**Air-operated pallet stopper for conveyors**

**Who and why**
- Builders of assembly lines need a stopper that comes up under the conveyor, stops a loaded pallet softly and drops to let it go.
- Lines run in shifts and get little care. A dead stopper halts the line.

**Stopping and releasing**
- Stops a 200 kg pallet at 20 m/min and stands a 1,000 N blow at the stop.
- Holds 300 N of push while the conveyor keeps running (300 kg at friction 0.1).
- Lets go under that push at 0.5 MPa, without scraping the pallet's edge.
- Drops 30 mm.
- A stopped pallet, even a light one, rolls back no more than 4 mm.

**Fit**
- Plate opening 86 mm round; four M8 screws on a 73 mm square; G1/8 air fittings.
- Pallet undersides run 105 mm above the plate. Side rails keep pallets square.
- At most 95 mm below the plate, 145 mm above it, and 110 x 110 mm in plan, without fittings.
- Air side selectable in 90 degree steps against the pallets' direction.
- Customers may add 4 mm round position switches and an M8 x 1 proximity switch for "pallet arrived".

**Environment and service**
- Indoor dust and oil mist; air up to 1.0 MPa; no electricity needed.
- Softness is set on the line. Whatever takes the shock is replaced without unbolting the stopper.
- At most 2.1 kg.

**Business**
- 3,000 a year.
- Mid-priced trade equipment: cost matters, but reliability comes first.
- We machine, grind and assemble in house. Suppliers cover sheet metal, forging, moulding, sintering, casting, extrusion, springs, heat treatment and plating.

# The design

**1. What one stop costs**

A 200 kg pallet at 0.333 m/s carries ½ × 200 × 0.333² = 11.1 J. The conveyor keeps pushing with about 196 N, which adds 3.1 J over 15.8 mm of stopping travel. That makes 14.2 J, or 900 N on average. The structure is sized for the 1,000 N blow. The standing push of 300 N decides the release.

**2. A tipping lever over a shock absorber inside the rod**

- A plain rod with a rubber face loses. With 3 mm of give, 11.1 J means 3,700 N.
- An absorber beside the barrel loses too. The barrel's screw corners already reach a circle of 85 mm, so a 22 mm absorber has no room beside it in the 86 mm opening.
- I put a bought 22 mm hydraulic cartridge (15 J, 9 mm stroke) inside a hollow 32 mm piston rod. A lever on top turns the pallet's horizontal push into a downward one.

The lever pivots 21 mm upstream of the rod axis, with its rollers 40 mm above the pivot. It leans 24° at rest. Going upright moves the rollers 15.8 mm and the plunger 8.9 mm, so the cartridge's stroke is almost fully used. Two acetal rollers, 20 x 8 mm, roll off the pallet's edge as the head drops.

**3. The bore follows from the release, not from the lift**

The 300 N push acts 119.2 mm above the middle of the rod bushing, and the piston's wear ring sits 34.5 mm below it. The bushing carries 1,337 N and the ring 1,037 N. At a friction of 0.1 that resists the drop with 237 N.

- A 40 mm bore has 452 mm² around the 32 mm rod: 226 N at 0.5 MPa. It sticks.
- A 50 mm bore has 1,159 mm²: 580 N.

At the top the piston is seated on its bumper, which covers most of that area. Only the rim outside the bumper, 229 mm², would see air: 114 N. Twelve channels, 6 mm wide and 1 mm deep, raise the open area to about 777 mm², so the head starts with 388 N.

**4. Rod, guide and head**

The rod is C45, hard chromed for dust and oil mist. Its weakest outside section is the 26.6 mm neck below the head's thread, with a 22 mm bore. Bending there is 1,000 N × 64.7 mm / 983 mm³ = 66 MPa, and the absorber's push of up to 1,870 N (section 5) adds 1,870 / 176 mm² = 11 MPa of tension.

A round rod can turn, so an 8 mm guide rod in the flange passes through a fork on the head. Four holes at 90° let the head face any side. The guide rod only sets direction. A 1,000 N blow on one roller makes 14 N m, or 491 N on the guide rod, and 491 N × 33 mm / 49 mm³ = 330 MPa at its foot. C45 yields at about 340 MPa, and the 4.6 mm neck of the rod's stud is weaker still. I rely on the side rails here, so the buyer must tell us how far they let a pallet skew, and the rod's load must be worked out from that before release.

**5. The lever and its contact with the plunger**

The plunger force peaks at first contact: 1,000 N × 34.5 / 18.5 = 1,870 N. The pivot pin then carries 2,120 N. A 10 mm pin in reamed, greased iron sees 18 MPa of bearing pressure, so no bushes are needed.

The tail is pearlitic ductile iron. A crown of 12 mm radius, milled across it, meets the plunger's flat end along a line, at an estimated 820 to 1,000 MPa, still to be tested. Common unhardened grades last at only about 600 MPa under repeated load, so the crown is induction hardened to at least 50 HRC, which adds a step and needs the pearlitic grade. Steel of that hardness lasts at about 1,150 MPa, 15% above the peak; iron may bear less, so the test decides. A domed plunger would touch at a point and load the iron far more. The hub has a 2 mm fillet around its root, because the plunger's push on the tail pulls that corner open.

**6. A latch against roll-back**

The cartridge's return spring, assumed at up to 25 N, pushes back with about 14 N at the rollers. On a free-running conveyor that can return a light pallet the full 15.8 mm. A spring-loaded steel hook therefore drops over a pin in the lever and holds it about 3.2° short of upright.

The hook falls 4° past dead centre, so the pin's pull keeps it shut. About 15 mm into the drop, a plastic foot on the hook's leg meets the flange and tips the latch open. No second actuator is needed.

**7. Barrel, cover and air path**

The barrel is an aluminium extrusion that carries two air passages and six switch grooves along its length. The rib's corners lie on a circle of 85.4 mm, which passes the 86 mm opening. The thinnest wall round the bore under pressure, behind a groove at the bottom seat, is 3.1 mm: 1.0 MPa × 25.5 / 3.1 = 8 MPa.

Cross holes lead from the passages into the bore. Pressed 4 mm balls close their outer ends. The bottom plate is held by the tube's own rim, rolled into the plate's chamfer. At 1.0 MPa it carries 2,043 N, or 9 MPa of shear over a 1.4 mm lip.

Air enters through two G1/8 ports in the 20 mm flange. There are no cables, and hoses run only to the outside valve.

**8. How the pieces are made at 3,000 a year**

- **Tube:** an extrusion die pays, because all lengthwise features come free. Then bore, drill, hone and hard anodise.
- **Cover:** gravity die cast A356. A 20 mm flange is too thick for sound pressure die casting. Mounting, sealing and port faces carry stock for machining.
- **Holder and lever:** sand cast ductile iron with draft, then milled, reamed and zinc plated. The lever is of a pearlitic grade, and its crown is induction hardened before plating.
- **Piston, plate, pins, guide rod, spacer, rollers:** turned from bar. The piston rod starts as thick-walled tube.
- **Latch bracket:** laser cut and bent C45, then hardened. The volume does not pay for a stamping die.
- **Bumpers and foot:** moulded in TPU and HDPE.
- **Springs:** coiled from stainless wire.
- **Bought:** absorber, wrapped bushing, wear ring, magnet ring, seals, screws, plugs, balls, washers and circlips.

**9. Assembly and service**

1. Fit the bottom plate with its O-ring and roll the rim over. Press in the balls and screw in the plugs.
2. Dress the piston, lay the upper bumper on it, screw on the rod, lower the cover over the rod and screw on the holder.
3. Slide this unit into the greased tube. Tighten four M8 screws to 12.5 N m, then fit the guide rod.
4. Drop in the absorber. Its hexagon foot enters a socket in the piston. Lock its dial with the M4 set screw.
5. Fit the lever with its spring and pin, then the rollers.
6. Fit the lock pin, then the latch, stacked on its own screw.

Both jobs below put fingers beside a head that can drop with 1,159 N at 1.0 MPa, so the air must be off on both sides of the piston, and the conveyor must stand still. The manual, still to be written, must require a lockable shut-off valve that vents, fitted ahead of a two-position 5/2 control valve. Once shut, it vents one side of the piston back through the control valve, whose exhaust vents the other. Control valves that trap air in a middle position are ruled out.

To set the softness, slacken the set screw and turn the knurled dial. To change the absorber, slacken the set screw, free the latch by its thumb tab, tip the lever to 90° and draw the cartridge out upwards.

**10. Check against the brief**

- **200 kg at 20 m/min:** to be tested. 14.2 J leaves little of the cartridge's 15 J, which is an estimate: its maker must confirm the rating, per stroke and per hour.
- **1,000 N blow:** to be tested. The pivot pin sees only 14 MPa of shear. For the rod's neck (77 MPa) and the piston's aluminium one (3,455 N × 19 mm / 1,323 mm³ = 50 MPa), notches and thread preload have yet to be added to the sums. The 4 mm wear ring sees 3,455 N / 200 mm² = 17 MPa, and the lever's hardened crown about 1,000 MPa, where steel of its hardness lasts at about 1,150 MPa. A badly set damper can also peak above 1,000 N.
- **Hold 300 N:** met; the upright lever rests on the absorber's steel case with 300 N × 40 / 29 = 414 N, or 2 MPa in its wall, and the wear ring sees 1,037 N / 200 mm² = 5 MPa.
- **Release under 300 N at 0.5 MPa:** to be tested. 388 N stands against 237 N, but the friction value is assumed, and the drag of seals and rollers comes on top.
- **No scraping:** the rollers turn; edge wear to be tested.
- **30 mm drop:** met. The lowered rollers stand at most 98 mm above the plate, 7 mm under the pallets.
- **Roll-back of 4 mm:** not met below about 14 kg, otherwise to be tested. Once latched it is under 3 mm with play, but a very light pallet may not push the lever into the latch: matching the return spring takes 14 / (0.1 × 9.81) = 14 kg. The cartridge needs a softer spring, chosen for the buyer's lightest pallet and still able to reset the lever. That pallet's weight is still to be learned, and the least force that resets the lever against its own spring and the seals' drag is still to be found by trial. The model doesn't have this spring yet, which holds up its release.
- **Size:** met. 84.5 of 95 mm below the plate, 128 of 145 mm above it, 98.3 x 93 of 110 x 110 mm in plan with the lever leaning.
- **Plate, screws, ports, air side, switches:** met as drawn: 85.4 mm in the 86 mm opening, four 9 mm holes on 73 mm, two G1/8 ports, guide holes every 90°, 4.2 mm grooves and an M8 x 1 hole. The tolerances of extrusion and casting must stay within the 0.3 mm left all round.
- **Mass:** met, 1.84 of 2.1 kg, estimated.
- **1.0 MPa:** to be tested. Bending in the rolled lip is estimated at 44 MPa, and only 1.2 mm of wall remains between a plugged port and the lower ball's seat.
- **Dust and oil mist:** scraper seal, chrome and zinc are provided; life to be tested.
- **Service in place:** met; the cartridge's 25 mm dial clears the tipped lever by 0.6 mm.
- **Cost:** not costed; suppliers' prices and our own machining times are needed first.

design.py (build123d, millimetres) builds the pieces and their assembly, and ends with product, the parts list, where each made piece names the folder of its shop programs. Its other words: bodies: what moves as one, the first standing still; joins: how the copies of a body hold; joints: a tree, each at 0 in the pose drawn; after: joints that move first; holds_by: the pair that keeps a setting, or hand, or load; flexible: thin and springy; stops: copies that meet at the end of a range; followers: pushed along until they touch; springs: their two ends; order: each copy with the way it comes from, and how far; show: about six seconds of the product at work; stands: false if it is held, hung or bolted down; mounted: what a wall, door or bench holds; set: formed after fitting; part_of: the larger machine; carries: the load of its use; yearly: how many are made in a year; spec: the ratings, loads, sizes and flows of such a product; drives: what moves each axis; tools: tool points with their payload. Part 1 of 2:

FILE: design.py
"""Heavy-duty pneumatic stopper cylinder: 50 bore, 30 stroke, double acting, resin rollers, lever lock."""
from math import asin, atan2, cos, degrees, hypot, radians, sin, sqrt, tan

from build123d import *


# ---- Cylinder
BORE = 50
STROKE = 30
ROD_D = 32
RUN = 0.05  # play of running fits, taken off the shaft
LEAD, EASE = 0.5, 0.3  # lead-in chamfers on turned ends, and on drilled holes
DRAFT = 1.2  # degrees, on castings and mouldings

# ---- Tube
TUBE_L = 79.5
TUBE_HALF = 32
TUBE_CIRCLE = 85  # passes the mounting plate's opening of 86
PANEL_HALF = 29
LOBE_FOOT, LOBE_TOP = 19.5, 22.5
RIB_X = -41
RIB_FOOT, RIB_TOP, RIB_R = 18, 15, 5
VALLEY_W, VALLEY_DEEP = 3, 2.2  # between the rib and the lobes beside it
SWITCH_AT, SWITCH_D, SWITCH_MOUTH, SWITCH_DEEP = 14.7, 4.2, 3.2, 2  # round grooves for 4 mm switches
PASSAGE_X, PORT_Y, PASSAGE_D = -34, 8, 5
PASSAGES = [(PASSAGE_X, PORT_Y), (PASSAGE_X, -PORT_Y)]
PORT_D, PORT_PITCH, PORT_DRILL = 9.728, 0.907, 8.8  # G1/8, ISO 228
PORT_THREAD, PORT_DEPTH = 8, 11.5
PLUG_L, PLUG_THREAD, PLUG_DEPTH = 5, 7, 8.5  # short ports to ISO 16030, which leave 1.2 of wall under the lower ball's seat
CROSS_HOLES = [(PORT_Y, 69), (-PORT_Y, 12)]  # y, z: into the rod side and the piston side
CROSS_D, BALL_D, BALL_SEAT_D = 3, 4, 3.94  # each is closed by a ball in a reamed seat
BALL_DRILL, BALL_SEAT_L, BALL_SHOULDER = 3.8, 3, 3.5  # the ball is pressed home on a shoulder, short of the passage
SWAGE_W = 1.1  # so much of the seat's rim is rolled down level with the bottom plate
LIP_ANGLE, LIP_R, LIP_REACH = 45, 2, 1.1  # its metal fills the plate's chamfer as a solid lip
MOUTH_R = 0.4  # lead-in for the plate's O-ring
BORE_LEAD_R, BORE_LEAD_ANGLE = 0.9, 30
BORE_LEAD_L = BORE_LEAD_R / tan(radians(BORE_LEAD_ANGLE))
SCREW_PITCH, SCREW_D, SCREW_L = 50, 8, 30
SCREW_DRILL, SCREW_THREAD, SCREW_DEPTH = 6.8, 16, 20  # depths

# ---- Bottom plate
PLATE_Z, PLATE_D, PLATE_RIM, PLATE_BOSS_D, PLATE_H = 1, 51, 6, 48, 9
PLATE_CHAMFER, PLATE_GLAND_Z = 1.4, 4
SEAT_R, SEAT_W, SEAT_DEEP = 14.5, 4, 4  # seat for the spring of the single-acting version
CHANNEL_W, CHANNEL_DEEP = 6.35, 1.2  # lets air under the seated bumper
CORD, GLAND_DEEP, GLAND_W = 1.5, 1.15, 2  # static O-rings and their grooves

# ---- Rod cover; z = 0 is the face that lies on the tube
FLANGE, FLANGE_T, FLANGE_R, STEP_H = 93, 20, 7, 5
COVER_H = STEP_H + FLANGE_T
FLANGE_TOP = TUBE_L + COVER_H
MOUNT_PITCH, MOUNT_D, SINK_D, MOUNT_SINK, SCREW_SINK = 73, 9, 14, 5, 8.6
RELIEF_RIM, RELIEF_DEEP, RELIEF_PAD = 3, 1, 24
LABEL_X, LABEL_W, LABEL_L, LABEL_DEEP = 40, 6, 16, 0.8
SPIGOT_L, SPIGOT_NOSE_D, SPIGOT_NOSE_L, GASKET_Z = 9, 48, 1.5, -4.5
BUSH_D, BUSH_L, BUSH_STOP_D, BUSH_OVER = 36, 25, 33, 0.08  # wrapped bushing to ISO 3547
ROD_SEAL_D, ROD_SEAL_Z, ROD_SEAL_H, SCRAPER_D = 42, 17, 6, 36.5
PORT_Z = STEP_H + FLANGE_T / 2
PASSAGE_L = PORT_Z + 2
RING_SEAT_D = 9
GUIDE_X, GUIDE_D, GUIDE_SINK = 28.5, 8, 4
GUIDE_M, GUIDE_DRILL, GUIDE_THREAD, GUIDE_DEPTH = 6, 5, 15.5, 17  # depths
COVER_STOCK, PORT_STOCK, COVER_EDGE = 1, 1.5, 3  # stock on all faces that mount or seal; cast radius round the top
COVER_PARTING = STEP_H - COVER_STOCK

# ---- Guide rod; z = 0 is its shoulder
GUIDE_L, GUIDE_STUD, GUIDE_NECK_D, GUIDE_NECK_L, GUIDE_AF, GUIDE_FLAT_L = 46, 10, 4.6, 1.6, 7, 4  # the lowered head frees the flats

# ---- Piston; z = 0 is its skirt's end
PISTON_Z, PISTON_D, PISTON_H = 42, 49.6, 25.5
WEAR_GROOVE, MAGNET_GROOVE, SEAL_GROOVE = (47, 4.4, 4.2), (38, 10.4, 5.2), (40, 17.5, 4.2)  # root diameter, z, width
HOLLOW_D, HOLLOW_H = 32.5, 16
SOCKET_AF, SOCKET_H, SOCKET_DRILL_H = 14, 6, 7
CATCH_MOUTH_D, CATCH_D, CATCH_Z, CATCH_TOP = 44, 45.5, 1.2, 2.5
BOSS_M, BOSS_PITCH, BOSS_H, BOSS_NECK_D, BOSS_NECK_L = 26, 1.5, 10, 23.8, 3
WELL_AF, WELL_H, WELL_DEEP = 8, 6, 7.5  # hexagon socket that holds the absorber's adjuster
BUMPER_T, BUMPER_D, BUMPER_PROUD, BUMPER_PLAY = 3, 47, 2, 0.2
VENTS, VENT_W, VENT_DEEP = 12, 6, 1  # channels that let the air over the seated upper bumper

# ---- Piston rod; z = 0 is its lower end
ROD_Z = PISTON_Z + PISTON_H
ROD_L, ROD_SHOULDER, ROD_BORE = 82, 70, 22
NOSE_M, NOSE_PITCH, NOSE_NECK_D, NOSE_NECK_L = 28, 1, 26.6, 2
ROD_THREAD_L, ROD_RELIEF_D, ROD_RELIEF_L = 10, 26.4, 3
ROD_LEAD_R, ROD_LEAD_L = 0.7, 1.8
ROD_STEP_D, ROD_STEP_H = 30, 1.5  # traps the upper bumper's lip on the piston

# ---- Lever holder; z = 0 is its underside
HOLDER_Z = ROD_Z + ROD_SHOULDER
PIVOT_X, PIVOT_H, PIVOT_D = -21, 25, 10
PIVOT_Z = HOLDER_Z + PIVOT_H
HOLDER_FRONT, HOLDER_HALF, TAIL_END, TAIL_HALF, PARTING = -32.5, 18.6, 30.5, 11.6, 5
CHEEK_HALF = HOLDER_HALF - (PIVOT_H - PARTING) * tan(radians(DRAFT))
FLOOR_H, GAP_HALF, DIAL_ROOM_D = 12, 10.1, 28.5
IRON_STOCK, CAST_EDGE, CAST_BORE_D = 1.6, 1, 23
EAR_RISE, EAR_R, EAR_Y = 16.5, 5.7, -17.2
SENSOR_M, SENSOR_PITCH = 8, 1  # for an M8 x 1 proximity switch to IEC 60947-5-2
PAD_X, PAD_Y, PAD_H = (-17.5, 3.5), -19.3, 11.8
NOTCH_X, NOTCH_W = -30.5, 3.2  # slit for the lever spring's hook
CHIN_STEPS, CHIN_R = [(-19.5, 3), (-22.5, 7)], 3.5  # x, z: stepped pocket under the floor, between the cheeks
FORK_W, FORK_X = 8.1, 27.5
SET_SCREW_H, SET_SCREW_L = 15.5, 10
# Side outlines from the front to the tail: x, z, corner radius
EAR_CHEEK = [(-34, 22, 0), (-30.5, 33.5, 5), (-12.8, 33.5, 4), (-10, 23.3, 5), (-4.5, 19.5, 4)]
PLAIN_CHEEK = [(-34, 21, 0), (-29.3, 36.5, 10), (-11.8, 36.5, 10), (-9.5, 24, 4), (-4.5, 19.5, 4)]
HOLDER_BACK = [(7, 19.5, 3), (10, 11.8, 2), (18, 11.8, 2), (21, 9, 2), (34, 9, 0)]
HOLDER_CHIN = [(-15.5, -IRON_STOCK, 3), (-34, 5, 0)]

# ---- Lever, drawn upright about its pivot
SWING, SERVICE, LATCHED = 24, 90, 3  # degrees from upright: at rest, tipped over, held by the lock
ROLLER_AT, LOCK_PIN_AT = (-5, 40), (26.5, 0)
HUB_R, BOSS_R, LEVER_HALF, WEB_HALF = 9.5, 8.2, 9.95, 7.5
HUB_FILLET = 2  # cast all round the hub's root, which the plunger's push on the tail pulls open
SPOT_R = HUB_R + HUB_FILLET  # the bosses are faced this far out, so that no casting's fillet rubs on a cheek
HUB_FLAT = 8.5  # leaves 3.5 of eye under the pin, and lets the absorber's dial past the tipped lever with 0.6 to spare
LEVER_FRONT = FLOOR_H - PIVOT_H
LEVER_SIDE = [(-5, -4, 2), (LEVER_FRONT, 3.4, 2), (LEVER_FRONT, 41, 2), (-4, 46, 2), (1.8, 43.8, 2), (8.7, 26.1, 10),
              (26.3, 9.3, 25), (34, -2.4, 3), (34, -7.8, 1.5), (29.7, -7.8, 2), (7, -2.2, 2)]
LEVER_PLAN = [(-40, -WEB_HALF, 0), (8, -WEB_HALF, 20), (20, -9.2, 10), (28, -9.2, 2), (37, -2, 0),
              (37, 2, 0), (26.5, 12.5, 3), (20, 12.5, 8), (8, WEB_HALF, 20), (-40, WEB_HALF, 0)]  # from above, at rest
# A crown milled across the tail presses the plunger's flat end along a line, and along its axis at every lean
CROWN_AT, CROWN_R, CROWN_ARC, PAD_CUTTER = (23.5, 7.4), 12, (-125, -80), 7.938
LIP_X, LIP_Z = 29, -6  # the tail's end, which lands on the absorber's case
SLOT_W, SLOT_CUTTER, SLOT_CENTRE, SLOT_FRONT = 8, 80, (-28, -9), -8
SPLIT_W, SPLIT_Z = 4, 30  # slit between the roller bosses: sawn parallel
ARC_RIB_R, ARC_RIB_W, RIB_H, TARGET_R = 21.3, 4, 1.5, 5
ROLLER_D, ROLLER_W, ROLLER_Y, ROLLER_PIN_D, WASHER_T = 20, 8, 10, 8, 1.6
ROLLER_BORE = 8.1  # acetal closes on its pin in the cold
# Pins: diameter, length, groove diameter, groove width, half length between grooves (grooves to DIN 471)
LEVER_PIN = (PIVOT_D, 43, 9.6, 1.1, 19.1)
ROLLER_PIN = (ROLLER_PIN_D, 44, 7.6, 0.9, 19.9)
CENTRE_D = 1.6  # centre in each end of the pins

# ---- Shock absorber; z = 0 is the face that stands on the piston's boss
ABSORBER_Z = ROD_Z + BOSS_H
ABSORBER_D, ABSORBER_L, DIAL_D, DIAL_H, DIAL_CUP_D, DIAL_CUP_H = 21.9, 72.5, 25, 6.5, 19.5, 2.5
KNURL_TEETH, KNURL_ROWS, KNURL_DEEP = 40, 6, 0.35
PLUNGER_D, PLUNGER_L, PLUNGER_EDGE = 8, 36, 0.4
ADJUSTER_L, STEM_D, STEM_L = 5.5, 7, 8  # the dial turns the whole case about this adjuster, which the piston holds
CHAMBER_D, SPRING_WELL_D, SPRING_FLOOR, DAMPER_H = 14, 11, 10, 5  # inside of the cartridge

# ---- Lock; the bracket is drawn about its pivot
LOCK_X, LOCK_H = 18.5, 5.8
LOCK_Z = HOLDER_Z + LOCK_H
LOCK_M, LOCK_DRILL, LOCK_THREAD, LOCK_DEPTH = 4, 3.3, 9, 11.5
SEAT_Y, SEAT_D, LOCK_WASHER_T = -11, 9.525, 0.8
SPACER_D, SPACER_L, COLLAR_D, COLLAR_T, JOURNAL_D, JOURNAL_L, SPACER_BORE = 7.8, 9.5, 12, 1.5, 6, 2.2, 4.2
PILOT_D, PILOT_L, PILOT_DEEP = 6, 1.8, 2  # the spacer's pilot and its seat in the holder
JOURNAL_PLAY = 0.2  # takes up what the bracket moves in the quench
SHEET, BEND_R = 1.9, 3  # a steel that hardens needs a wider bend
BRACKET_Y = SEAT_Y - SPACER_L - (JOURNAL_L - SHEET) / 2
LOCK_PIN_D, LOCK_PIN_L, LOCK_BODY_D, LOCK_BODY_L, LOCK_STUD, LOCK_AF = 5, 15, 6.2, 7, 7, 5.5
LOCK_NECK_D, LOCK_NECK_L = 3.1, 1.3  # the relief of the pin's thread
THUMB_X, THUMB_Z, THUMB_W, THUMB_L = -2.7, 37.1, 7.8, 2  # where the thumb tab's bend starts, its width, its straight end
TANG_X, TANG_Z, TANG_W, TANG_L = -26.4, -14, 5.5, 4.6  # the same for the tang that carries the foot
FINGER_X, FINGER_Z, FINGER_W, FINGER_L = -6.6, 11.3, 3.8, 3.5  # and for the stop finger, bent inward, with the lock shut
STOP_X = LOCK_X + FINGER_X - BEND_R - SHEET  # milled end of the holder's wall, on which the finger lies
NECK_W, NECK_L, BARB_W, BARB_LAND = 4.3, 2.4, 5.2, 0.5  # barbs on the tang
FOOT_W, FOOT_H, FOOT_T, FOOT_R, FOOT_PLAY = 10, 8, 4.2, 3.4, 0.2
FOOT_EYE = (6.4, 2.6)  # oval recess in which the barbs catch
LOCK_RANGE = (-4, 36)  # from the finger on the holder to the leg on the set screw
TRIP_PATH = [(-16.8, 0), (-22, 11.7), (-STROKE, 26.8)]  # lift, lock: the flange tips the latch open
LATCH_PATH = [(15, 15), (9, 15.6), (4, 12.2), (1, 7.6), (0, 4.5), (-LATCHED, LOCK_RANGE[0])]  # lever, lock: the pin rides over the hook's nose

# ---- Torsion springs: wire, coil radius, pitch, whole turns, preload in degrees
LEVER_SPRING = (1.2, 6.6, 1.3, 4, 20)
LOCK_SPRING = (0.8, 4.8, 0.9, 3, 35)
ANCHOR_X, ANCHOR_H, ANCHOR_D, ANCHOR_DEEP = 27, 4.5, 1.2, 6.2  # hole for the lock spring's leg
LOCK_COIL_Y = -15

BOTTOM = (Align.CENTER, Align.CENTER, Align.MIN)
TOP = (Align.CENTER, Align.CENTER, Align.MAX)


def turned(point, angle):
    """A point of a side view, turned anticlockwise about the origin."""
    c, s = cos(radians(angle)), sin(radians(angle))
    return point[0] * c - point[1] * s, point[0] * s + point[1] * c


def on_lever(point, y=0):
    """Where a point of the latched lever lies in the product."""
    x, z = turned(point, LATCHED)
    return PIVOT_X + x, y, PIVOT_Z + z


def plunger_top(lean):
    """Height of the plunger's end when the lever leans by this angle."""
    return PIVOT_Z + turned(CROWN_AT, lean)[1] - CROWN_R


PLUNGER_Z = plunger_top(LATCHED) - PLUNGER_L
PLUNGER_RANGE = (plunger_top(0) - plunger_top(LATCHED) - 0.3, plunger_top(SWING) - plunger_top(LATCHED))


def square(pitch):
    return [(sx * pitch / 2, sy * pitch / 2) for sx, sy in ((1, 1), (-1, 1), (-1, -1), (1, -1))]


def outline(points, plane=Plane.XY):
    """A closed sketch through corners (x, y) or (x, y, radius)."""
    corners = [p[:2] for p in points]
    if sum(a[0] * b[1] - a[1] * b[0] for a, b in zip(corners, corners[1:] + corners[:1])) < 0:
        corners.reverse()
    with BuildSketch(plane) as sketch:
        Polygon(*corners, align=None)
        for x, y, radius in (p for p in points if len(p) > 2 and p[2]):
            fillet(sketch.vertices().sort_by_distance((x, y, 0))[0], radius)
    return sketch.sketch


def half_section(points):
    """The (r, z) outline of a round piece."""
    return outline(points, Plane.XZ)


def lead_in(d):
    """The countersink at the mouth of a hole that goes down from z = 0."""
    with BuildPart() as cone:
        revolve(half_section([(0, -EASE - d / 2), (d / 2 + 2 * EASE, EASE), (0, EASE)]), Axis.Z)
    return cone.part


def drilled(d, depth, thread_d=0, thread_l=0, point=140):
    """A blind hole down from z = 0, with its drill point and its thread."""
    mouth = [(thread_d / 2, 0), (thread_d / 2, -thread_l), (d / 2, -thread_l)] if thread_d else [(d / 2, 0)]
    with BuildPart() as hole:
        revolve(half_section([(0, 0), *mouth, (d / 2, -depth), (0, -depth - d / 2 / tan(radians(point / 2)))]), Axis.Z)
        if thread_d:
            add(lead_in(thread_d))
    return hole.part


def facing(origin, normal):
    return Plane(origin, z_dir=normal).location


def barrel_outline(plane=Plane.XY):
    """The barrel's section: four corner lobes, three sunk panels and the passage rib."""
    corner = sqrt((TUBE_CIRCLE / 2) ** 2 - TUBE_HALF ** 2)
    half = [(PANEL_HALF, LOBE_FOOT, 1), (TUBE_HALF, LOBE_TOP, 1.5), (TUBE_HALF, corner, 2), (corner, TUBE_HALF, 2),
            (LOBE_TOP, TUBE_HALF, 1.5), (LOBE_FOOT, PANEL_HALF, 1), (-LOBE_FOOT, PANEL_HALF, 1), (-LOBE_TOP, TUBE_HALF, 1.5),
            (-corner, TUBE_HALF, 2), (-TUBE_HALF, corner, 2), (-TUBE_HALF, RIB_FOOT + VALLEY_W, 1.5),
            (VALLEY_DEEP - TUBE_HALF, RIB_FOOT, 0.8), (RIB_X, RIB_TOP, RIB_R)]
    return outline(half + [(x, -y, r) for x, y, r in reversed(half)], plane)


def tube_section(bore):
    """The extruded profile, with its switch grooves and air passages."""
    with BuildSketch() as section:
        add(barrel_outline())
        Circle(bore / 2, mode=Mode.SUBTRACT)
        with Locations(*PASSAGES):
            Circle(PASSAGE_D / 2, mode=Mode.SUBTRACT)
        with PolarLocations(PANEL_HALF, 3, -90, 270):
            with Locations((0, SWITCH_AT), (0, -SWITCH_AT)):
                Rectangle(2 * SWITCH_DEEP, SWITCH_MOUTH, mode=Mode.SUBTRACT)
                with Locations((-SWITCH_DEEP, 0)):
                    Circle(SWITCH_D / 2, mode=Mode.SUBTRACT)
    return section.sketch


def tube_blank():
    """The machined tube, before its rim is swaged."""
    seat, seat_top = PLATE_D / 2, PLATE_Z + PLATE_RIM
    with BuildPart() as tube:
        extrude(tube_section(BORE - 1), TUBE_L)
        revolve(half_section([(0, 0), (seat + MOUTH_R, 0), (seat, MOUTH_R * BORE_LEAD_L / BORE_LEAD_R), (seat, seat_top), (BORE / 2, seat_top),
                              (BORE / 2, TUBE_L - BORE_LEAD_L), (BORE / 2 + BORE_LEAD_R, TUBE_L), (0, TUBE_L)]),
                Axis.Z, mode=Mode.SUBTRACT)
        with Locations(*[(x, y, TUBE_L) for x, y in square(SCREW_PITCH)]):
            add(drilled(SCREW_DRILL, SCREW_DEPTH, SCREW_D, SCREW_THREAD), mode=Mode.SUBTRACT)
        with Locations(*[facing((x, y, 0), (0, 0, -1)) for x, y in PASSAGES]):
            add(drilled(PORT_DRILL, PLUG_DEPTH, PORT_D, PLUG_THREAD), mode=Mode.SUBTRACT)
        with Locations(*[facing((RIB_X, y, z), (-1, 0, 0)) for y, z in CROSS_HOLES]):
            Cylinder(CROSS_D / 2, -RIB_X / 2, align=TOP, mode=Mode.SUBTRACT)
            Cylinder(BALL_DRILL / 2, BALL_SHOULDER, align=TOP, mode=Mode.SUBTRACT)
            Cylinder(BALL_SEAT_D / 2, BALL_SEAT_L, align=TOP, mode=Mode.SUBTRACT)
            add(lead_in(BALL_SEAT_D), mode=Mode.SUBTRACT)
    return tube.part


def make_tube():
    inner, outer, knee = PLATE_D / 2, PLATE_D / 2 + SWAGE_W, PLATE_Z + PLATE_CHAMFER
    tip = (inner - LIP_REACH, knee - LIP_REACH / tan(radians(LIP_ANGLE)))
    with BuildPart() as tube:
        add(tube_blank())
        Cylinder(outer, PLATE_Z, align=BOTTOM, mode=Mode.SUBTRACT)
        revolve(half_section([(inner, knee + LIP_R), (inner, knee, LIP_R), tip, (tip[0], PLATE_Z), (outer, PLATE_Z),
                              (outer, knee + LIP_R)]), Axis.Z)
    return tube.part


def make_bottom_plate():
    r, low, high = (PLATE_D - RUN) / 2, PLATE_GLAND_Z - GLAND_W / 2, PLATE_GLAND_Z + GLAND_W / 2
    root = PLATE_D / 2 - GLAND_DEEP  # O-ring groove
    with BuildPart() as plate:
        revolve(half_section([(0, 0), (PLATE_D / 2 - PLATE_CHAMFER, 0), (r, PLATE_CHAMFER - RUN / 2, LIP_R), (r, low), (root, low),
                              (root, high), (r, high), (r, PLATE_RIM - EASE), (r - EASE / 2, PLATE_RIM),
                              (PLATE_BOSS_D / 2, PLATE_RIM), (PLATE_BOSS_D / 2, PLATE_H - LEAD),
                              (PLATE_BOSS_D / 2 - LEAD, PLATE_H), (0, PLATE_H)]), Axis.Z)
        with BuildSketch(Plane.XY.offset(PLATE_H)):
            Circle(SEAT_R + SEAT_W / 2)
            Circle(SEAT_R - SEAT_W / 2, mode=Mode.SUBTRACT)
        extrude(amount=-SEAT_DEEP, mode=Mode.SUBTRACT)
        with Locations((0, 0, PLATE_H)):
            Box(PLATE_D, CHANNEL_W, CHANNEL_DEEP, align=TOP, mode=Mode.SUBTRACT)
    return plate.part


def cover_step():
    """The barrel's outline under the flange, with stock on its joint face."""
    down = Plane((0, 0, STEP_H + RELIEF_DEEP), x_dir=(1, 0, 0), z_dir=(0, 0, -1))
    with BuildPart() as step:
        extrude(barrel_outline(down), STEP_H + RELIEF_DEEP + COVER_STOCK, taper=DRAFT)
    return step.part


def cover_casting():
    """The rod cover as it leaves the die, which parts at the flange's underside; top, underside and port side carry stock."""
    under, edge, top = Plane.XY.offset(COVER_PARTING), FLANGE / 2, COVER_H + COVER_STOCK
    half = [(edge, edge, FLANGE_R), (COVER_STOCK / 2 - edge, edge, FLANGE_R), (-edge - PORT_STOCK, RELIEF_PAD, FLANGE_R)]
    with BuildPart() as casting:
        extrude(outline(half + [(x, -y, r) for x, y, r in reversed(half)], under), FLANGE_T + 2 * COVER_STOCK, taper=DRAFT)
        fillet(casting.edges().group_by(Axis.Z)[-1], COVER_EDGE)
        with BuildSketch(under) as relief:
            Rectangle(FLANGE - 2 * RELIEF_RIM, 2 * RELIEF_PAD)
            Rectangle(2 * RELIEF_PAD, FLANGE - 2 * RELIEF_RIM)
            fillet(relief.vertices(), 3)
        extrude(amount=RELIEF_DEEP + COVER_STOCK, taper=15, mode=Mode.SUBTRACT)
        add(cover_step())
        end, spigot, core = -SPIGOT_L - COVER_STOCK, BORE / 2 + COVER_STOCK, BUSH_STOP_D / 2 - COVER_STOCK
        revolve(half_section([(0, 0), (spigot + 2.2, 0), (spigot + 2.2, -COVER_STOCK), (spigot + 0.4, -COVER_STOCK, 1.5),
                              (spigot, end), (0, end)]), Axis.Z)
        revolve(half_section([(0, end), (core + 0.5, end), (core - 0.5, COVER_PARTING), (core + 0.5, top), (0, top)]),
                Axis.Z, mode=Mode.SUBTRACT)
        with BuildSketch(Plane((LABEL_X, 0, top), x_dir=(1, 0, 0), z_dir=(0, 0, -1))):
            RectangleRounded(LABEL_W, LABEL_L, 0.6)
        extrude(amount=LABEL_DEEP + COVER_STOCK, taper=10, mode=Mode.SUBTRACT)
    return casting.part


def make_rod_cover():
    r, nose, root = (BORE - RUN) / 2, SPIGOT_NOSE_D / 2, BORE / 2 - GLAND_DEEP
    low, high, bush_top, seal_top = GASKET_Z - GLAND_W / 2, GASKET_Z + GLAND_W / 2, BUSH_L - SPIGOT_L, ROD_SEAL_Z + ROD_SEAL_H
    with BuildPart() as cover:
        add(cover_casting())
        with Locations((0, 0, STEP_H)):  # both mounting faces and the side on which the fittings seal are milled
            Box(FLANGE, FLANGE, FLANGE_T, align=BOTTOM, mode=Mode.INTERSECT)
        add(cover_step())
        split(bisect_by=Plane.XY)
        revolve(half_section([(0, 0), (r, 0), (r, high), (root, high), (root, low), (r, low),
                              (r, SPIGOT_NOSE_L - SPIGOT_L), (nose, -SPIGOT_L), (0, -SPIGOT_L)]), Axis.Z)
        revolve(half_section([(0, -SPIGOT_L), (BUSH_D / 2 + LEAD, -SPIGOT_L), (BUSH_D / 2, LEAD - SPIGOT_L),
                              (BUSH_D / 2, bush_top), (BUSH_STOP_D / 2, bush_top), (BUSH_STOP_D / 2, ROD_SEAL_Z),
                              (ROD_SEAL_D / 2, ROD_SEAL_Z), (ROD_SEAL_D / 2, seal_top), (SCRAPER_D / 2, seal_top),
                              (SCRAPER_D / 2, COVER_H), (0, COVER_H)]), Axis.Z, mode=Mode.SUBTRACT)
        with Locations(*[(x, y, COVER_H) for x, y in square(MOUNT_PITCH)]):
            CounterBoreHole(MOUNT_D / 2, SINK_D / 2, MOUNT_SINK)
        with Locations(*[(x, y, STEP_H) for x, y in square(MOUNT_PITCH)]):
            Cylinder(SINK_D / 2, MOUNT_SINK, align=BOTTOM, mode=Mode.SUBTRACT)
        with Locations(*[(x, y, COVER_H) for x, y in square(SCREW_PITCH)]):
            CounterBoreHole(MOUNT_D / 2, SINK_D / 2, SCREW_SINK)
        with Locations((0, 0, COVER_H)), PolarLocations(GUIDE_X, 4):
            add(drilled(GUIDE_DRILL, GUIDE_DEPTH, GUIDE_M, GUIDE_THREAD), mode=Mode.SUBTRACT)
            Cylinder(GUIDE_D / 2, GUIDE_SINK, align=TOP, mode=Mode.SUBTRACT)
            add(lead_in(GUIDE_D), mode=Mode.SUBTRACT)
        with Locations(*[facing((-FLANGE / 2, y, PORT_Z), (-1, 0, 0)) for _, y in PASSAGES]):
            add(drilled(PORT_DRILL, PORT_DEPTH, PORT_D, PORT_THREAD), mode=Mode.SUBTRACT)
        with Locations(*[facing((x, y, 0), (0, 0, -1)) for x, y in PASSAGES]):
            add(drilled(PASSAGE_D, PASSAGE_L), mode=Mode.SUBTRACT)
            Cylinder(RING_SEAT_D / 2, GLAND_DEEP, align=TOP, mode=Mode.SUBTRACT)
    return cover.part


def make_guide_rod():
    r, m, neck = (GUIDE_D - RUN) / 2, GUIDE_M / 2, GUIDE_NECK_D / 2
    with BuildPart() as rod:
        revolve(half_section([(0, -GUIDE_STUD), (neck, -GUIDE_STUD), (m, m - neck - GUIDE_STUD), (m, -GUIDE_NECK_L),
                              (neck, -GUIDE_NECK_L), (neck, 0), (r, 0), (r, GUIDE_L - LEAD), (r - LEAD, GUIDE_L),
                              (0, GUIDE_L)]), Axis.Z)
        with Locations((0, 0, GUIDE_L)), GridLocations(0, GUIDE_AF + GUIDE_D, 1, 2):
            Box(GUIDE_D, GUIDE_D, GUIDE_FLAT_L, align=TOP, mode=Mode.SUBTRACT)
    return rod.part


def ring_section(inner_d, outer_d, z, height):
    return half_section([(inner_d / 2, z), (outer_d / 2, z), (outer_d / 2, z + height), (inner_d / 2, z + height)])


def make_piston():
    r, m, neck, top = PISTON_D / 2, BOSS_M / 2, BOSS_NECK_D / 2, PISTON_H + BOSS_H
    with BuildPart() as piston:
        revolve(half_section([(0, HOLLOW_H), (HOLLOW_D / 2, HOLLOW_H, 0.4), (HOLLOW_D / 2, CATCH_TOP),
                              (CATCH_D / 2, CATCH_TOP), (CATCH_D / 2, CATCH_Z), (CATCH_MOUTH_D / 2, CATCH_Z),
                              (CATCH_MOUTH_D / 2, LEAD), (CATCH_MOUTH_D / 2 + LEAD, 0), (r - LEAD, 0), (r, LEAD),
                              (r, PISTON_H - LEAD), (r - LEAD, PISTON_H), (neck, PISTON_H), (neck, PISTON_H + BOSS_NECK_L),
                              (m, PISTON_H + BOSS_NECK_L), (m, top - m + neck), (neck, top), (0, top)]), Axis.Z)
        for root_d, z, width in (WEAR_GROOVE, MAGNET_GROOVE, SEAL_GROOVE):
            revolve(ring_section(root_d, BORE, z, width), Axis.Z, mode=Mode.SUBTRACT)
        with Locations((0, 0, top)):
            add(drilled(WELL_AF, WELL_DEEP), mode=Mode.SUBTRACT)
            add(lead_in(WELL_AF + 2 * LEAD), mode=Mode.SUBTRACT)
        with BuildSketch(Plane.XY.offset(top)):
            RegularPolygon(WELL_AF / 2 + RUN, 6, major_radius=False)
        extrude(amount=-WELL_H, mode=Mode.SUBTRACT)
        with Locations((0, 0, HOLLOW_H)):
            Cylinder(SOCKET_AF / 2, SOCKET_DRILL_H, align=BOTTOM, mode=Mode.SUBTRACT)
        with BuildSketch(Plane.XY.offset(HOLLOW_H)):
            RegularPolygon(SOCKET_AF / 2 + RUN, 6, major_radius=False)  # for a 14 mm hexagon key
        extrude(amount=SOCKET_H, mode=Mode.SUBTRACT)
    return piston.part


def make_piston_rod():
    r, m, neck, bore = (ROD_D - RUN) / 2, NOSE_M / 2, NOSE_NECK_D / 2, ROD_BORE / 2
    step, relief_top = ROD_STEP_D / 2, ROD_THREAD_L + ROD_RELIEF_L
    with BuildPart() as rod:
        revolve(half_section([(BOSS_M / 2, 0), (step, 0), (step, ROD_STEP_H), (r, ROD_STEP_H), (r, ROD_SHOULDER - ROD_LEAD_L),
                              (r - ROD_LEAD_R, ROD_SHOULDER), (neck, ROD_SHOULDER), (neck, ROD_SHOULDER + NOSE_NECK_L),
                              (m, ROD_SHOULDER + NOSE_NECK_L), (m, ROD_L - m + neck), (neck, ROD_L), (bore + LEAD, ROD_L),
                              (bore, ROD_L - LEAD), (bore, relief_top), (ROD_RELIEF_D / 2, relief_top),
                              (ROD_RELIEF_D / 2, ROD_THREAD_L), (BOSS_M / 2, ROD_THREAD_L)]), Axis.Z)
    return rod.part


def creases(part, least=12):
    """The edges of a solid at which its faces meet at an angle."""
    faces = {}
    for face in part.faces():
        for edge in face.edges():
            faces.setdefault(edge, []).append(face)
    return [edge for edge, pair in faces.items()
            if len(pair) == 2 and pair[0].normal_at(edge @ 0.5).get_angle(pair[1].normal_at(edge @ 0.5)) > least]


def drafted(points, plane, up, down):
    """An outline that lies on a parting plane, drawn out to both sides with draft."""
    with BuildPart() as prism:
        extrude(outline(points, plane), up, taper=DRAFT)
        back = Plane(plane.origin, x_dir=plane.x_dir, z_dir=-plane.z_dir)
        extrude(outline([(x, -y, r) for x, y, r in points], back), down, taper=DRAFT)
    return prism.part


def holder_half(cheek, keep):
    """One side of the holder's body: its plan, cut to its side outline, with rounded edges."""
    flank = 50  # degrees through which the side follows the rod's boss before the tail starts
    shoulder = HOLDER_HALF * tan(radians(flank / 2))
    waist = shoulder + (HOLDER_HALF - TAIL_HALF) / tan(radians(flank))
    half = [(TAIL_END, TAIL_HALF, 2), (waist, TAIL_HALF, 1), (shoulder, HOLDER_HALF, HOLDER_HALF - 1), (HOLDER_FRONT, HOLDER_HALF, 2)]
    side = [*cheek, *HOLDER_BACK, (HOLDER_BACK[-1][0], -IRON_STOCK, 0), *HOLDER_CHIN]
    with BuildPart() as body:
        add(drafted(half + [(x, -y, r) for x, y, r in reversed(half)], Plane.XY.offset(PARTING), 35, 8))
        extrude(outline(side, Plane.XZ), 2 * HOLDER_HALF, both=True, mode=Mode.INTERSECT)
        fillet([edge for edge in creases(body.part) if edge.center().Z > PARTING], CAST_EDGE)
        split(bisect_by=Plane.XZ, keep=keep)
    return body.part


def holder_ear():
    """The lug for a lever sensor, on top of the cheek."""
    top, foot, lean = PIVOT_H + EAR_RISE + EAR_R, PIVOT_H + 6, 0.4
    with BuildPart() as ear:
        face = Plane.XZ.offset(-EAR_Y).shift_origin((0, EAR_Y, foot)).rotated((-DRAFT, 0, 0))
        half = [(EAR_R + 3.2, 0, 0), (EAR_R + lean, 3.6, 3), (EAR_R, top - foot, EAR_R - 0.1)]
        extrude(outline([(PIVOT_X + x, z, r) for x, z, r in half] + [(PIVOT_X - x, z, r) for x, z, r in reversed(half)], face), -GAP_HALF - 1)
        fillet([e for e in ear.faces().sort_by(Axis.Y)[0].edges() if e.center().Z > foot + 1], CAST_EDGE)
    return ear.part


def holder_pad():
    """The raised pad behind the lock bracket's leg."""
    inner = 2 - HOLDER_HALF
    with BuildPart() as pad:
        add(drafted([(PAD_X[0] - 2, inner, 0), (PAD_X[0] + 1, PAD_Y, 1), (PAD_X[1] - 0.5, PAD_Y, 1), (PAD_X[1] + 1, inner, 0)],
                    Plane.XY.offset(PARTING), PAD_H, PARTING + IRON_STOCK))
        split(bisect_by=Plane((0, -HOLDER_HALF, PAD_H), z_dir=(0, 1, -1)))
    return pad.part


def holder_casting():
    """The holder as it leaves the sand."""
    gap, floor, lean = GAP_HALF - IRON_STOCK, FLOOR_H + IRON_STOCK, 1
    with BuildPart() as casting:
        add(holder_half(EAR_CHEEK, Keep.TOP))
        add(holder_half(PLAIN_CHEEK, Keep.BOTTOM))
        add(holder_ear())
        add(holder_pad())
        extrude(outline([(lean - gap, floor, 3), (gap - lean, floor, 3), (gap, 50), (-gap, 50)], Plane.YZ),
                40, both=True, mode=Mode.SUBTRACT)
        r = CAST_BORE_D / 2
        revolve(half_section([(0, -2), (r + 0.3, -2), (r, PARTING), (r + 1, 30), (0, 30)]), Axis.Z, mode=Mode.SUBTRACT)
    return casting.part


def make_lever_holder():
    with BuildPart() as holder:
        add(holder_casting())
        split(bisect_by=Plane.XY)
        with BuildSketch(Plane.XY.offset(FLOOR_H)):
            Rectangle(80, 2 * GAP_HALF)
            Circle(DIAL_ROOM_D / 2)
            with Locations((STOP_X, 0)):  # the lock's closing stop
                Rectangle(TAIL_END, 2 * HOLDER_HALF, align=(Align.MIN, Align.MAX))
        extrude(amount=40, mode=Mode.SUBTRACT)
        for x, z in CHIN_STEPS:
            with BuildSketch():
                with Locations((x - GAP_HALF, 0)):
                    RectangleRounded(2 * GAP_HALF, 2 * GAP_HALF, CHIN_R)
            extrude(amount=z, mode=Mode.SUBTRACT)
        with BuildSketch():
            Circle(NOSE_M / 2)
            SlotCenterPoint((TAIL_END + 2, 0), (FORK_X, 0), FORK_W)
            SlotCenterPoint((HOLDER_FRONT - 2, hook_y()), (NOTCH_X - NOTCH_W / 2, hook_y()), NOTCH_W)
        extrude(amount=FLOOR_H, mode=Mode.SUBTRACT)
        with BuildSketch(Plane.XZ):
            with Locations((PIVOT_X, PIVOT_H)):
                Circle(PIVOT_D / 2)
            with Locations((PIVOT_X, PIVOT_H + EAR_RISE)):
                Circle(SENSOR_M / 2)
        extrude(amount=-PAD_Y, both=True, mode=Mode.SUBTRACT)
        with Locations(facing((PIVOT_X, -CHEEK_HALF, PIVOT_H), (0, -1, 0))):
            add(lead_in(PIVOT_D), mode=Mode.SUBTRACT)
        with Locations(facing((0, 0, 0), (0, 0, -1))):
            add(lead_in(NOSE_M), mode=Mode.SUBTRACT)
        with Locations(facing((0, 0, SET_SCREW_H), (0, -1, 0))):
            Cylinder(LOCK_M / 2, -PAD_Y, align=BOTTOM, mode=Mode.SUBTRACT)
        with Locations(facing((LOCK_X, SEAT_Y, LOCK_H), (0, -1, 0))):
            Cylinder(SEAT_D / 2, SPACER_L, align=BOTTOM, mode=Mode.SUBTRACT)
            Cylinder(PILOT_D / 2, PILOT_DEEP, align=TOP, mode=Mode.SUBTRACT)
            add(lead_in(PILOT_D), mode=Mode.SUBTRACT)
            add(drilled(LOCK_DRILL, LOCK_DEPTH, LOCK_M, LOCK_THREAD), mode=Mode.SUBTRACT)
        with Locations(facing((ANCHOR_X, -TAIL_HALF, ANCHOR_H), (0, -1, 0))):
            add(drilled(ANCHOR_D, ANCHOR_DEEP), mode=Mode.SUBTRACT)
            add(lead_in(ANCHOR_D), mode=Mode.SUBTRACT)
    return holder.part


def lever_boss(radius, half):
    """A boss across the lever, with draft to both sides of the parting."""
    end = radius - half * tan(radians(DRAFT))
    with BuildPart() as boss:
        revolve(outline([(0, -half), (end, -half), (radius, 0), (end, half), (0, half)]), Axis.Y)
    return boss.part


def lever_casting():
    """The lever as it leaves the sand, which parts at y = 0."""
    half, sunk = LEVER_HALF + IRON_STOCK, 0.3
    with BuildPart() as casting:
        add(drafted(LEVER_SIDE, Plane.XZ, 14, 14))
        extrude(outline(LEVER_PLAN, Plane.XY.rotated((0, SWING, 0))), 60, both=True, mode=Mode.INTERSECT)
        fillet(creases(casting.part), 0.8)
        add(lever_boss(HUB_R, half))
        fillet(casting.edges(Select.NEW), HUB_FILLET)
        with Locations((ROLLER_AT[0], 0, ROLLER_AT[1])):
            add(lever_boss(BOSS_R, half))
        web = Plane.XZ.offset(WEB_HALF - sunk)
        with BuildSketch(web):  # curved rib
            with BuildLine(mode=Mode.PRIVATE) as spine:
                CenterArc((0, 0), ARC_RIB_R, 12, 78)
            SlotArc(spine.edge(), ARC_RIB_W)
        rib = extrude(amount=RIB_H + sunk, taper=30)
        x = LEVER_FRONT + 1.2  # gusset under the roller boss
        with BuildSketch(web):
            with Locations((x + 1.6, 26.5)):
                Rectangle(3.2, 21)
        gusset = extrude(amount=2.6, taper=12, mode=Mode.PRIVATE)
        gusset = gusset.split(Plane((0, -WEB_HALF, 17), z_dir=(0, 7, 1)))
        add(gusset)
        mirror([rib, gusset], Plane.XZ)
        with BuildSketch(web):  # short rib from the curved one to the back
            SlotCenterPoint((3, 23.6), (-0.5, 23), 2.6)
        extrude(amount=RIB_H - sunk, taper=30)
        with BuildSketch(web):  # target of the lever sensor
            with Locations((0, EAR_RISE)):
                Circle(TARGET_R)
        extrude(amount=RIB_H, taper=30)
        with BuildSketch(web):  # seat of the lock pin
            with Locations(LOCK_PIN_AT):
                Circle(LOCK_BODY_D / 2 + 0.7)
        extrude(amount=half - WEB_HALF + sunk, taper=6)
    return casting.part


def pad_track():
    """Centre line of the cut under the tail: both ends of the crown, then both ends of the lip."""
    crown = [turned((CROWN_R + PAD_CUTTER / 2, 0), angle) for angle in CROWN_ARC]
    return [(CROWN_AT[0] + x, CROWN_AT[1] + z) for x, z in crown] + [(x, LIP_Z - PAD_CUTTER / 2) for x in (LIP_X, LIP_X + 11)]


def make_lever():
    with BuildPart() as lever:
        add(lever_casting())
        for side in (1, -1):  # faces of the bosses
            with BuildSketch(Plane.XZ.offset(side * LEVER_HALF)):
                with Locations((0, 0), ROLLER_AT, *[LOCK_PIN_AT] * (side > 0)):
                    Circle(SPOT_R)
            extrude(amount=side * 5, mode=Mode.SUBTRACT)
        with BuildSketch(Plane.XZ):
            start, *corners = map(Vector, pad_track())
            with BuildLine(mode=Mode.PRIVATE) as crown:
                RadiusArc(start, corners[0], -CROWN_R - PAD_CUTTER / 2)
            SlotArc(crown.edge(), PAD_CUTTER)
            for a, b in zip(corners, corners[1:]):
                SlotCenterPoint((a + b) / 2, b, PAD_CUTTER)
            with Locations((0, -HUB_FLAT)):
                Rectangle(2 * HUB_R, HUB_R, align=(Align.CENTER, Align.MAX))
            Circle(PIVOT_D / 2)
            with Locations(ROLLER_AT):
                Circle(ROLLER_PIN_D / 2)
        extrude(amount=15, both=True, mode=Mode.SUBTRACT)
        for (x, z), d in (((0, 0), PIVOT_D), (ROLLER_AT, ROLLER_PIN_D)):
            with Locations(*[facing((x, side * LEVER_HALF, z), (0, side, 0)) for side in (1, -1)]):
                add(lead_in(d), mode=Mode.SUBTRACT)
        with BuildSketch(Plane.XZ):  # room for the spring between the webs
            with Locations(SLOT_CENTRE):
                Circle(SLOT_CUTTER / 2)
            with Locations((SLOT_FRONT, 0)):
                Rectangle(10, 55, align=(Align.MAX, Align.MIN))
        extrude(amount=SLOT_W / 2, both=True, mode=Mode.SUBTRACT)
        with Locations((0, 0, SPLIT_Z)):
            Box(40, SPLIT_W, 25, align=BOTTOM, mode=Mode.SUBTRACT)
        with Locations(facing((LOCK_PIN_AT[0], -LEVER_HALF, LOCK_PIN_AT[1]), (0, -1, 0))):
            add(drilled(LOCK_DRILL, LOCK_DEPTH, LOCK_M, LOCK_THREAD), mode=Mode.SUBTRACT)
    return lever.part


def grooved_pin(d, length, groove_d, groove_w, inner):
    with BuildPart() as pin:
        Cylinder((d - RUN) / 2, length)
        chamfer(pin.edges().filter_by(GeomType.CIRCLE), LEAD)
        for z in (inner, -inner - groove_w):
            revolve(ring_section(groove_d, d, z, groove_w), Axis.Z, mode=Mode.SUBTRACT)
        with Locations(*[facing((0, 0, end * length / 2), (0, 0, end)) for end in (1, -1)]):
            Cone(0, CENTRE_D / 2, CENTRE_D / 2, align=TOP, mode=Mode.SUBTRACT)
    return pin.part


def make_lever_pin():
    return grooved_pin(*LEVER_PIN)


def make_roller_pin():
    return grooved_pin(*ROLLER_PIN)


def make_roller():
    with BuildPart() as roller:
        Cylinder(ROLLER_D / 2, ROLLER_W, align=BOTTOM)
        chamfer(roller.edges().filter_by(GeomType.CIRCLE), LEAD)
        Hole(ROLLER_BORE / 2)
        chamfer(roller.edges().filter_by(GeomType.CIRCLE).group_by(SortBy.RADIUS)[0], EASE)
    return roller.part


def make_upper_bumper():
    lip, lip_h, bore = ROD_STEP_D / 2 + BUMPER_PLAY, ROD_STEP_H - BUMPER_PLAY, ROD_D / 2 + BUMPER_PLAY
    with BuildPart() as bumper:
        revolve(half_section([(lip, 0), (BUMPER_D / 2, 0), (BUMPER_D / 2, BUMPER_T), (bore, BUMPER_T), (bore, lip_h), (lip, lip_h)]), Axis.Z)
        with Locations((0, 0, BUMPER_T)), PolarLocations(BUMPER_D / 2, VENTS):
            Box(BUMPER_D - ROD_STEP_D, VENT_W, VENT_DEEP, align=TOP, mode=Mode.SUBTRACT)
    return bumper.part


def make_lower_bumper():
    inner, body, lip = HOLLOW_D / 2, CATCH_MOUTH_D / 2 - RUN, CATCH_D / 2 - RUN
    with BuildPart() as bumper:
        revolve(half_section([(inner + 0.15, -BUMPER_PROUD), (body - 0.1, -BUMPER_PROUD), (body, CATCH_Z), (lip, CATCH_Z),
                              (lip, CATCH_TOP - 0.7), (body, CATCH_TOP), (inner + 0.1, CATCH_TOP), (inner, CATCH_Z)]), Axis.Z)
    return bumper.part


def make_lock_pin():
    m, neck, body, r = LOCK_M / 2, LOCK_NECK_D / 2, LOCK_BODY_D / 2, LOCK_PIN_D / 2
    with BuildPart() as pin:
        revolve(half_section([(0, -LOCK_STUD), (m - LEAD, -LOCK_STUD), (m, LEAD - LOCK_STUD), (m, -LOCK_NECK_L),
                              (neck, -LOCK_NECK_L), (neck, 0), (body, 0), (body, LOCK_BODY_L), (r, LOCK_BODY_L + body - r),
                              (r, LOCK_PIN_L - LEAD), (r - LEAD, LOCK_PIN_L), (0, LOCK_PIN_L)]), Axis.Z)
        with BuildSketch(Plane.XY.offset(LOCK_BODY_L / 2)):
            Circle(LOCK_BODY_D)
            RegularPolygon(LOCK_AF / 2, 6, major_radius=False, mode=Mode.SUBTRACT)
        extrude(amount=LOCK_BODY_L, mode=Mode.SUBTRACT)
    return pin.part


def make_lock_spacer():
    bore, body, collar, journal = SPACER_BORE / 2, SPACER_D / 2, COLLAR_D / 2, (JOURNAL_D - JOURNAL_PLAY) / 2
    pilot = (PILOT_D - RUN) / 2
    with BuildPart() as spacer:
        revolve(half_section([(bore, -PILOT_L), (pilot - EASE, -PILOT_L), (pilot, EASE - PILOT_L), (pilot, 0),
                              (body, 0), (body, SPACER_L - COLLAR_T), (collar, SPACER_L - COLLAR_T),
                              (collar, SPACER_L), (journal, SPACER_L), (journal, SPACER_L + JOURNAL_L - 0.2),
                              (journal - 0.2, SPACER_L + JOURNAL_L), (bore, SPACER_L + JOURNAL_L)]), Axis.Z)
    return spacer.part


def hook_point(along):
    """A point of the hook's face, which lies on the lock pin, square to the line from the bracket's pivot."""
    x, _, z = on_lever(LOCK_PIN_AT)
    x, z = x - LOCK_X, z - LOCK_Z
    return turned((along, hypot(x, z) + LOCK_PIN_D / 2), degrees(atan2(-x, z)))


ARM_BACK = [(1.5, 12.3), (-3.4, 29.5)]  # the edge of the bracket that its spring presses
# Straight ends of the tabs: half width, distance from the bend
THUMB_END = [(THUMB_W / 2, 0), (THUMB_W / 2, THUMB_L)]
FINGER_END = [(FINGER_W / 2, 0), (FINGER_W / 2, FINGER_L)]
TANG_END = [(NECK_W / 2, 0), (NECK_W / 2, NECK_L), (BARB_W / 2, NECK_L), (BARB_W / 2, NECK_L + BARB_LAND), (NECK_W / 2, TANG_L)]


def both_sides(half):
    return half + [(-side, along) for side, along in reversed(half)]


def finger_point(side, along):
    """A point of the stop finger in the flat; the finger stands square to the holder when the lock is shut."""
    return turned((FINGER_X - along, FINGER_Z + side), LOCK_RANGE[0])


def bracket_outline(allowance=0):
    """The bracket's flat face; with a bend allowance, the blank with its three tabs laid out."""
    thumb = both_sides(THUMB_END[1:] if allowance else THUMB_END[:1])
    finger = both_sides(FINGER_END[1:] if allowance else FINGER_END[:1])
    tang = both_sides([(TANG_W / 2, 0)] + (TANG_END if allowance else []))
    return outline([(6.4, -6.2, 6.2), (6.4, 7, 5), (*ARM_BACK[0], 1), (*ARM_BACK[1], 6), (ARM_BACK[1][0], THUMB_Z - THUMB_W / 2, 0.6),
                    *[(THUMB_X + allowance + along, THUMB_Z - side) for side, along in thumb],
                    (-12.8, THUMB_Z + THUMB_W / 2, 2), (-18.8, 29, 14), (*hook_point(-4.4), 1.8), (*hook_point(7.6), 1.5),
                    (*finger_point(FINGER_W / 2, -2), 1), *[finger_point(side, allowance + along) for side, along in finger],
                    (*finger_point(-FINGER_W / 2, -1.5), 1), (-6, 5.3, 2), (TANG_X - TANG_W / 2, -11.8, 2),
                    *[(TANG_X - side, TANG_Z - allowance - along) for side, along in tang],
                    (TANG_X + TANG_W / 2, -13.4, 1), (-11.6, -4, 3), (-5, -3.7, 1), (-2.8, -6.2, 5)])


def bent_tab(width, end):
    """A tab that leaves the sheet along +x and is bent up by 90 degrees."""
    outer = BEND_R + SHEET
    with BuildPart() as tab:
        revolve(outline(both_sides([(width / 2, 0), (width / 2, SHEET)]), Plane.YZ), Axis((0, 0, outer), (0, -1, 0)), 90)
        extrude(outline([(side, outer + along) for side, along in both_sides(end)], Plane.YZ.offset(BEND_R)), SHEET)
    return tab.part


def make_lock_bracket():
    with BuildPart() as bracket:
        extrude(bracket_outline(), SHEET)
        with Locations((THUMB_X, THUMB_Z)):
            add(bent_tab(THUMB_W, THUMB_END))
        with Locations(Location((TANG_X, TANG_Z, 0), (0, 0, -90))):
            add(bent_tab(TANG_W, TANG_END))
        with Locations(Location((*finger_point(0, 0), SHEET), (0, 180, -LOCK_RANGE[0]))):
            add(bent_tab(FINGER_W, FINGER_END))
        Hole(JOURNAL_D / 2)
    return bracket.part


def make_lock_foot():
    with BuildPart() as foot:
        with BuildSketch():
            RectangleRounded(FOOT_W, FOOT_H, FOOT_R)
        extrude(amount=FOOT_T, taper=DRAFT)
        fillet(foot.edges().group_by(Axis.Z)[-1], LEAD)
        with BuildSketch():
            RectangleRounded(NECK_W + FOOT_PLAY, SHEET + FOOT_PLAY, EASE)
        extrude(amount=FOOT_T, mode=Mode.SUBTRACT)
        with BuildSketch(Plane.XY.offset(NECK_L - 2 * FOOT_PLAY)):
            SlotOverall(*FOOT_EYE)
        extrude(amount=FOOT_T, taper=-DRAFT, mode=Mode.SUBTRACT)
    return foot.part


def heading(point, offset):
    """Direction of a spring's leg from its coil to a point, if the leg passes the coil's axis at offset to its right."""
    return degrees(atan2(point[1], point[0]) + asin(offset / hypot(*point)))

def lever_spring_path():
    """Hook, bend, lower leg, coil and upper leg, about the lever pin."""
    wire, radius, pitch, turns, _ = LEVER_SPRING
    bend = 2 * wire
    centre = Vector(NOTCH_X - PIVOT_X, FLOOR_H - PIVOT_H) - Vector(turned((bend - wire / 2, 0), 135))
    seat = Vector(SLOT_CENTRE) + Vector(turned((SLOT_CUTTER / 2 - 0.45 * wire, 0), 49))
    tip = turned((seat.X, seat.Y), LATCHED)
    enter, leave = (heading((centre.X, centre.Y), -radius - bend) + 180) % 360, heading(tip, radius)
    knee = centre - Vector(bend, 0)
    rise = pitch * (turns + (leave - enter) / 360)
    coil = Edge.make_helix(pitch, rise, radius).rotate(Axis.Z, enter - 90)
    arc = Edge.make_tangent_arc(knee, (0, 1), centre + Vector(turned((0, bend), enter)))
    return [Edge.make_line(knee - Vector(0, 2.5), knee), arc, Edge.make_line(arc @ 1, coil @ 0), coil, Edge.make_line(coil @ 1, (*tip, rise))]


def hook_y():
    """Where the hook of the lever spring lies, with its coil midway between the webs."""
    return (lever_spring_path()[-1] @ 1).Z / 2


def lock_spring_path():
    """Anchor, bend, leg, coil, leg, bend and hook, about the lock's spacer."""
    wire, radius, pitch, turns, _ = LOCK_SPRING
    bend, up = 2 * wire, Vector(0, 0, 1)
    along = (Vector(ARM_BACK[1]) - Vector(ARM_BACK[0])).normalized()
    anchor, hook = Vector(ANCHOR_X - LOCK_X, ANCHOR_H - LOCK_H), Vector(ARM_BACK[0]) + along + along.cross(up) * wire / 2
    enter, leave = heading((anchor.X, anchor.Y), radius) + 180, heading((hook.X, hook.Y), -radius)
    rise = pitch * (turns + (enter - leave) / 360)
    coil = Edge.make_helix(pitch, rise, radius, lefthand=True).rotate(Axis.Z, enter + 90)
    way_in, way_out = Vector(turned((1, 0), enter)), Vector(turned((1, 0), leave))
    first = Edge.make_tangent_arc(anchor - up * bend, up, anchor + way_in * bend)
    last = Edge.make_tangent_arc(hook + up * rise - way_out * bend, way_out, hook + up * (rise + bend))
    return [Edge.make_line(anchor - up * 9, first @ 0), first, Edge.make_line(first @ 1, coil @ 0), coil,
            Edge.make_line(coil @ 1, last @ 0), last, Edge.make_line(last @ 1, hook + up * 9)]


def wire_form(path, wire):
    with BuildPart() as form:
        with BuildSketch(Plane(path[0] @ 0, z_dir=path[0] % 0)):
            Circle(wire / 2)
        sweep(path=Wire(path))
    return form.part


def make_lever_spring():
    return wire_form(lever_spring_path(), LEVER_SPRING[0])


def make_lock_spring():
    return wire_form(lock_spring_path(), LOCK_SPRING[0])


# ---- Bought parts; seals are drawn at their free size, so what they overlap is their squeeze

def ring(inner_d, outer_d, height, slit=0):
    with BuildPart() as part:
        revolve(ring_section(inner_d, outer_d, 0, height), Axis.Z)
        if slit:
            Box(outer_d, slit, height, align=(Align.MIN, Align.CENTER, Align.MIN), mode=Mode.SUBTRACT)
    return part.part


def o_ring(bore):
    with BuildPart() as part:
        Torus((bore + CORD) / 2, CORD / 2)
    return part.part


def socket_screw(d, length, key, socket_l, head_d=0):
    """A socket cap screw; without a head, a set screw or plug."""
    with BuildPart() as screw:
        Cylinder(d / 2, length, align=TOP)
        chamfer(screw.edges().sort_by(Axis.Z)[0], min(0.12 * d, 0.6))
        if head_d:
            Cylinder(head_d / 2, d, align=BOTTOM)
            chamfer(screw.edges().sort_by(Axis.Z)[-1], d / 10)
        with BuildSketch(screw.faces().sort_by(Axis.Z)[-1]):
            RegularPolygon(key / 2, 6, major_radius=False)
        extrude(amount=-socket_l, mode=Mode.SUBTRACT)
    return screw.part


def circlip(groove_d, thickness, back, lug, eye):
    """A shaft circlip to DIN 471, with its lugs toward +x."""
    r = groove_d / 2
    with BuildPart() as clip:
        with BuildSketch():
            with Locations((-0.3, 0)):
                Circle(r + back - 0.3)
            with PolarLocations(r + lug / 2 - 0.3, 2, -21, 84):
                RectangleRounded(lug + 0.6, 2.2 * eye, 1)
            with PolarLocations(r + lug / 2 + 0.2, 2, -21, 84):
                Circle(eye / 2, mode=Mode.SUBTRACT)
            Circle(r, mode=Mode.SUBTRACT)
            Rectangle(groove_d, 0.9, align=(Align.MIN, Align.CENTER), mode=Mode.SUBTRACT)
        extrude(amount=thickness)
    return clip.part


def make_piston_seal():
    root_d, _, width = SEAL_GROOVE
    with BuildPart() as seal:
        with BuildSketch(Plane.XZ):
            with Locations(((root_d + BORE) / 4, width / 2)):
                Ellipse((BORE - root_d) / 4 + 0.35, width / 2 - 0.15)
        revolve(axis=Axis.Z)
    return seal.part


def make_rod_seal():
    rod, back, neck = ROD_D / 2, ROD_SEAL_D / 2, SCRAPER_D / 2 - 0.1
    with BuildPart() as seal:
        revolve(half_section([(rod - 0.4, 0.8), (rod + 0.8, 0), (rod + 2.5, 3.2), (back - 0.8, 0), (back + 0.3, 0.8), (back, 3),
                              (back - 0.1, ROD_SEAL_H), (neck, ROD_SEAL_H), (neck, ROD_SEAL_H + 2), (rod + 0.7, ROD_SEAL_H + 3),
                              (rod - 0.1, ROD_SEAL_H + 2.8), (rod + 0.4, ROD_SEAL_H), (rod, 3)]), Axis.Z)
    return seal.part


def make_absorber_body():
    r, top = ABSORBER_D / 2, ABSORBER_L + DIAL_H
    low, high = (PLUNGER_Z - ABSORBER_Z + travel for travel in PLUNGER_RANGE)
    with BuildPart() as body:
        for row in range(KNURL_ROWS + 1):  # the dial's diamond knurl
            with BuildSketch(Plane.XY.offset(ABSORBER_L + DIAL_H * row / KNURL_ROWS)):
                Polygon(*[turned((DIAL_D / 2 - KNURL_DEEP * ((k + row + 1) % 2), 0), 180 * k / KNURL_TEETH)
                          for k in range(2 * KNURL_TEETH)], align=None)
        loft(ruled=True)
        revolve(half_section([(0, STEM_L), (STEM_D / 2, STEM_L), (STEM_D / 2, 0), (r - LEAD, 0), (r, LEAD), (r, ABSORBER_L), (0, ABSORBER_L)]), Axis.Z)
        revolve(half_section([(0, SPRING_FLOOR), (SPRING_WELL_D / 2, SPRING_FLOOR), (SPRING_WELL_D / 2, low), (CHAMBER_D / 2, low),
                              (CHAMBER_D / 2, high + DAMPER_H), (PLUNGER_D / 2, high + DAMPER_H), (PLUNGER_D / 2, top - DIAL_CUP_H),
                              (DIAL_CUP_D / 2, top - DIAL_CUP_H), (DIAL_CUP_D / 2, top), (0, top)]), Axis.Z, mode=Mode.SUBTRACT)
    return body.part


def make_absorber_adjuster():
    with BuildPart() as adjuster:
        with BuildSketch():
            RegularPolygon(WELL_AF / 2, 6, major_radius=False)
        extrude(amount=-ADJUSTER_L)
        chamfer(adjuster.edges().group_by(Axis.Z)[0], 2 * LEAD)
        Cylinder((STEM_D - RUN) / 2, STEM_L, align=BOTTOM)
    return adjuster.part


def make_absorber_plunger():
    r, head = (PLUNGER_D - RUN) / 2, (CHAMBER_D - RUN) / 2
    with BuildPart() as plunger:
        revolve(half_section([(0, 0), (head, 0), (head, DAMPER_H), (r, DAMPER_H), (r, PLUNGER_L, PLUNGER_EDGE), (0, PLUNGER_L)]), Axis.Z)
    return plunger.part


def across(x, y, z, turn=0):
    """A place whose z axis points to the lock's side, turned anticlockwise as seen from there."""
    return Location((x, y, z), (90, 0, turn))


ROLLER_X, _, ROLLER_Z = on_lever(ROLLER_AT)
LEVER_SPRING_AT = across(PIVOT_X, hook_y(), PIVOT_Z)
LOCK_SPRING_AT = across(LOCK_X, LOCK_COIL_Y, LOCK_Z)
BALL_X = RIB_X + BALL_SHOULDER - sqrt(BALL_D ** 2 - CROSS_D ** 2) / 2
SPACER_END = SEAT_Y - SPACER_L - JOURNAL_L

if __name__ == "__main__":
    roller = make_roller()
    cover_screw = socket_screw(SCREW_D, SCREW_L, 6, 4.4, 13)
    plug = socket_screw(PORT_D, PLUG_L, 5, 3)
    passage_ring = o_ring(RING_SEAT_D - 2 * CORD)
    ball = Sphere(BALL_D / 2)
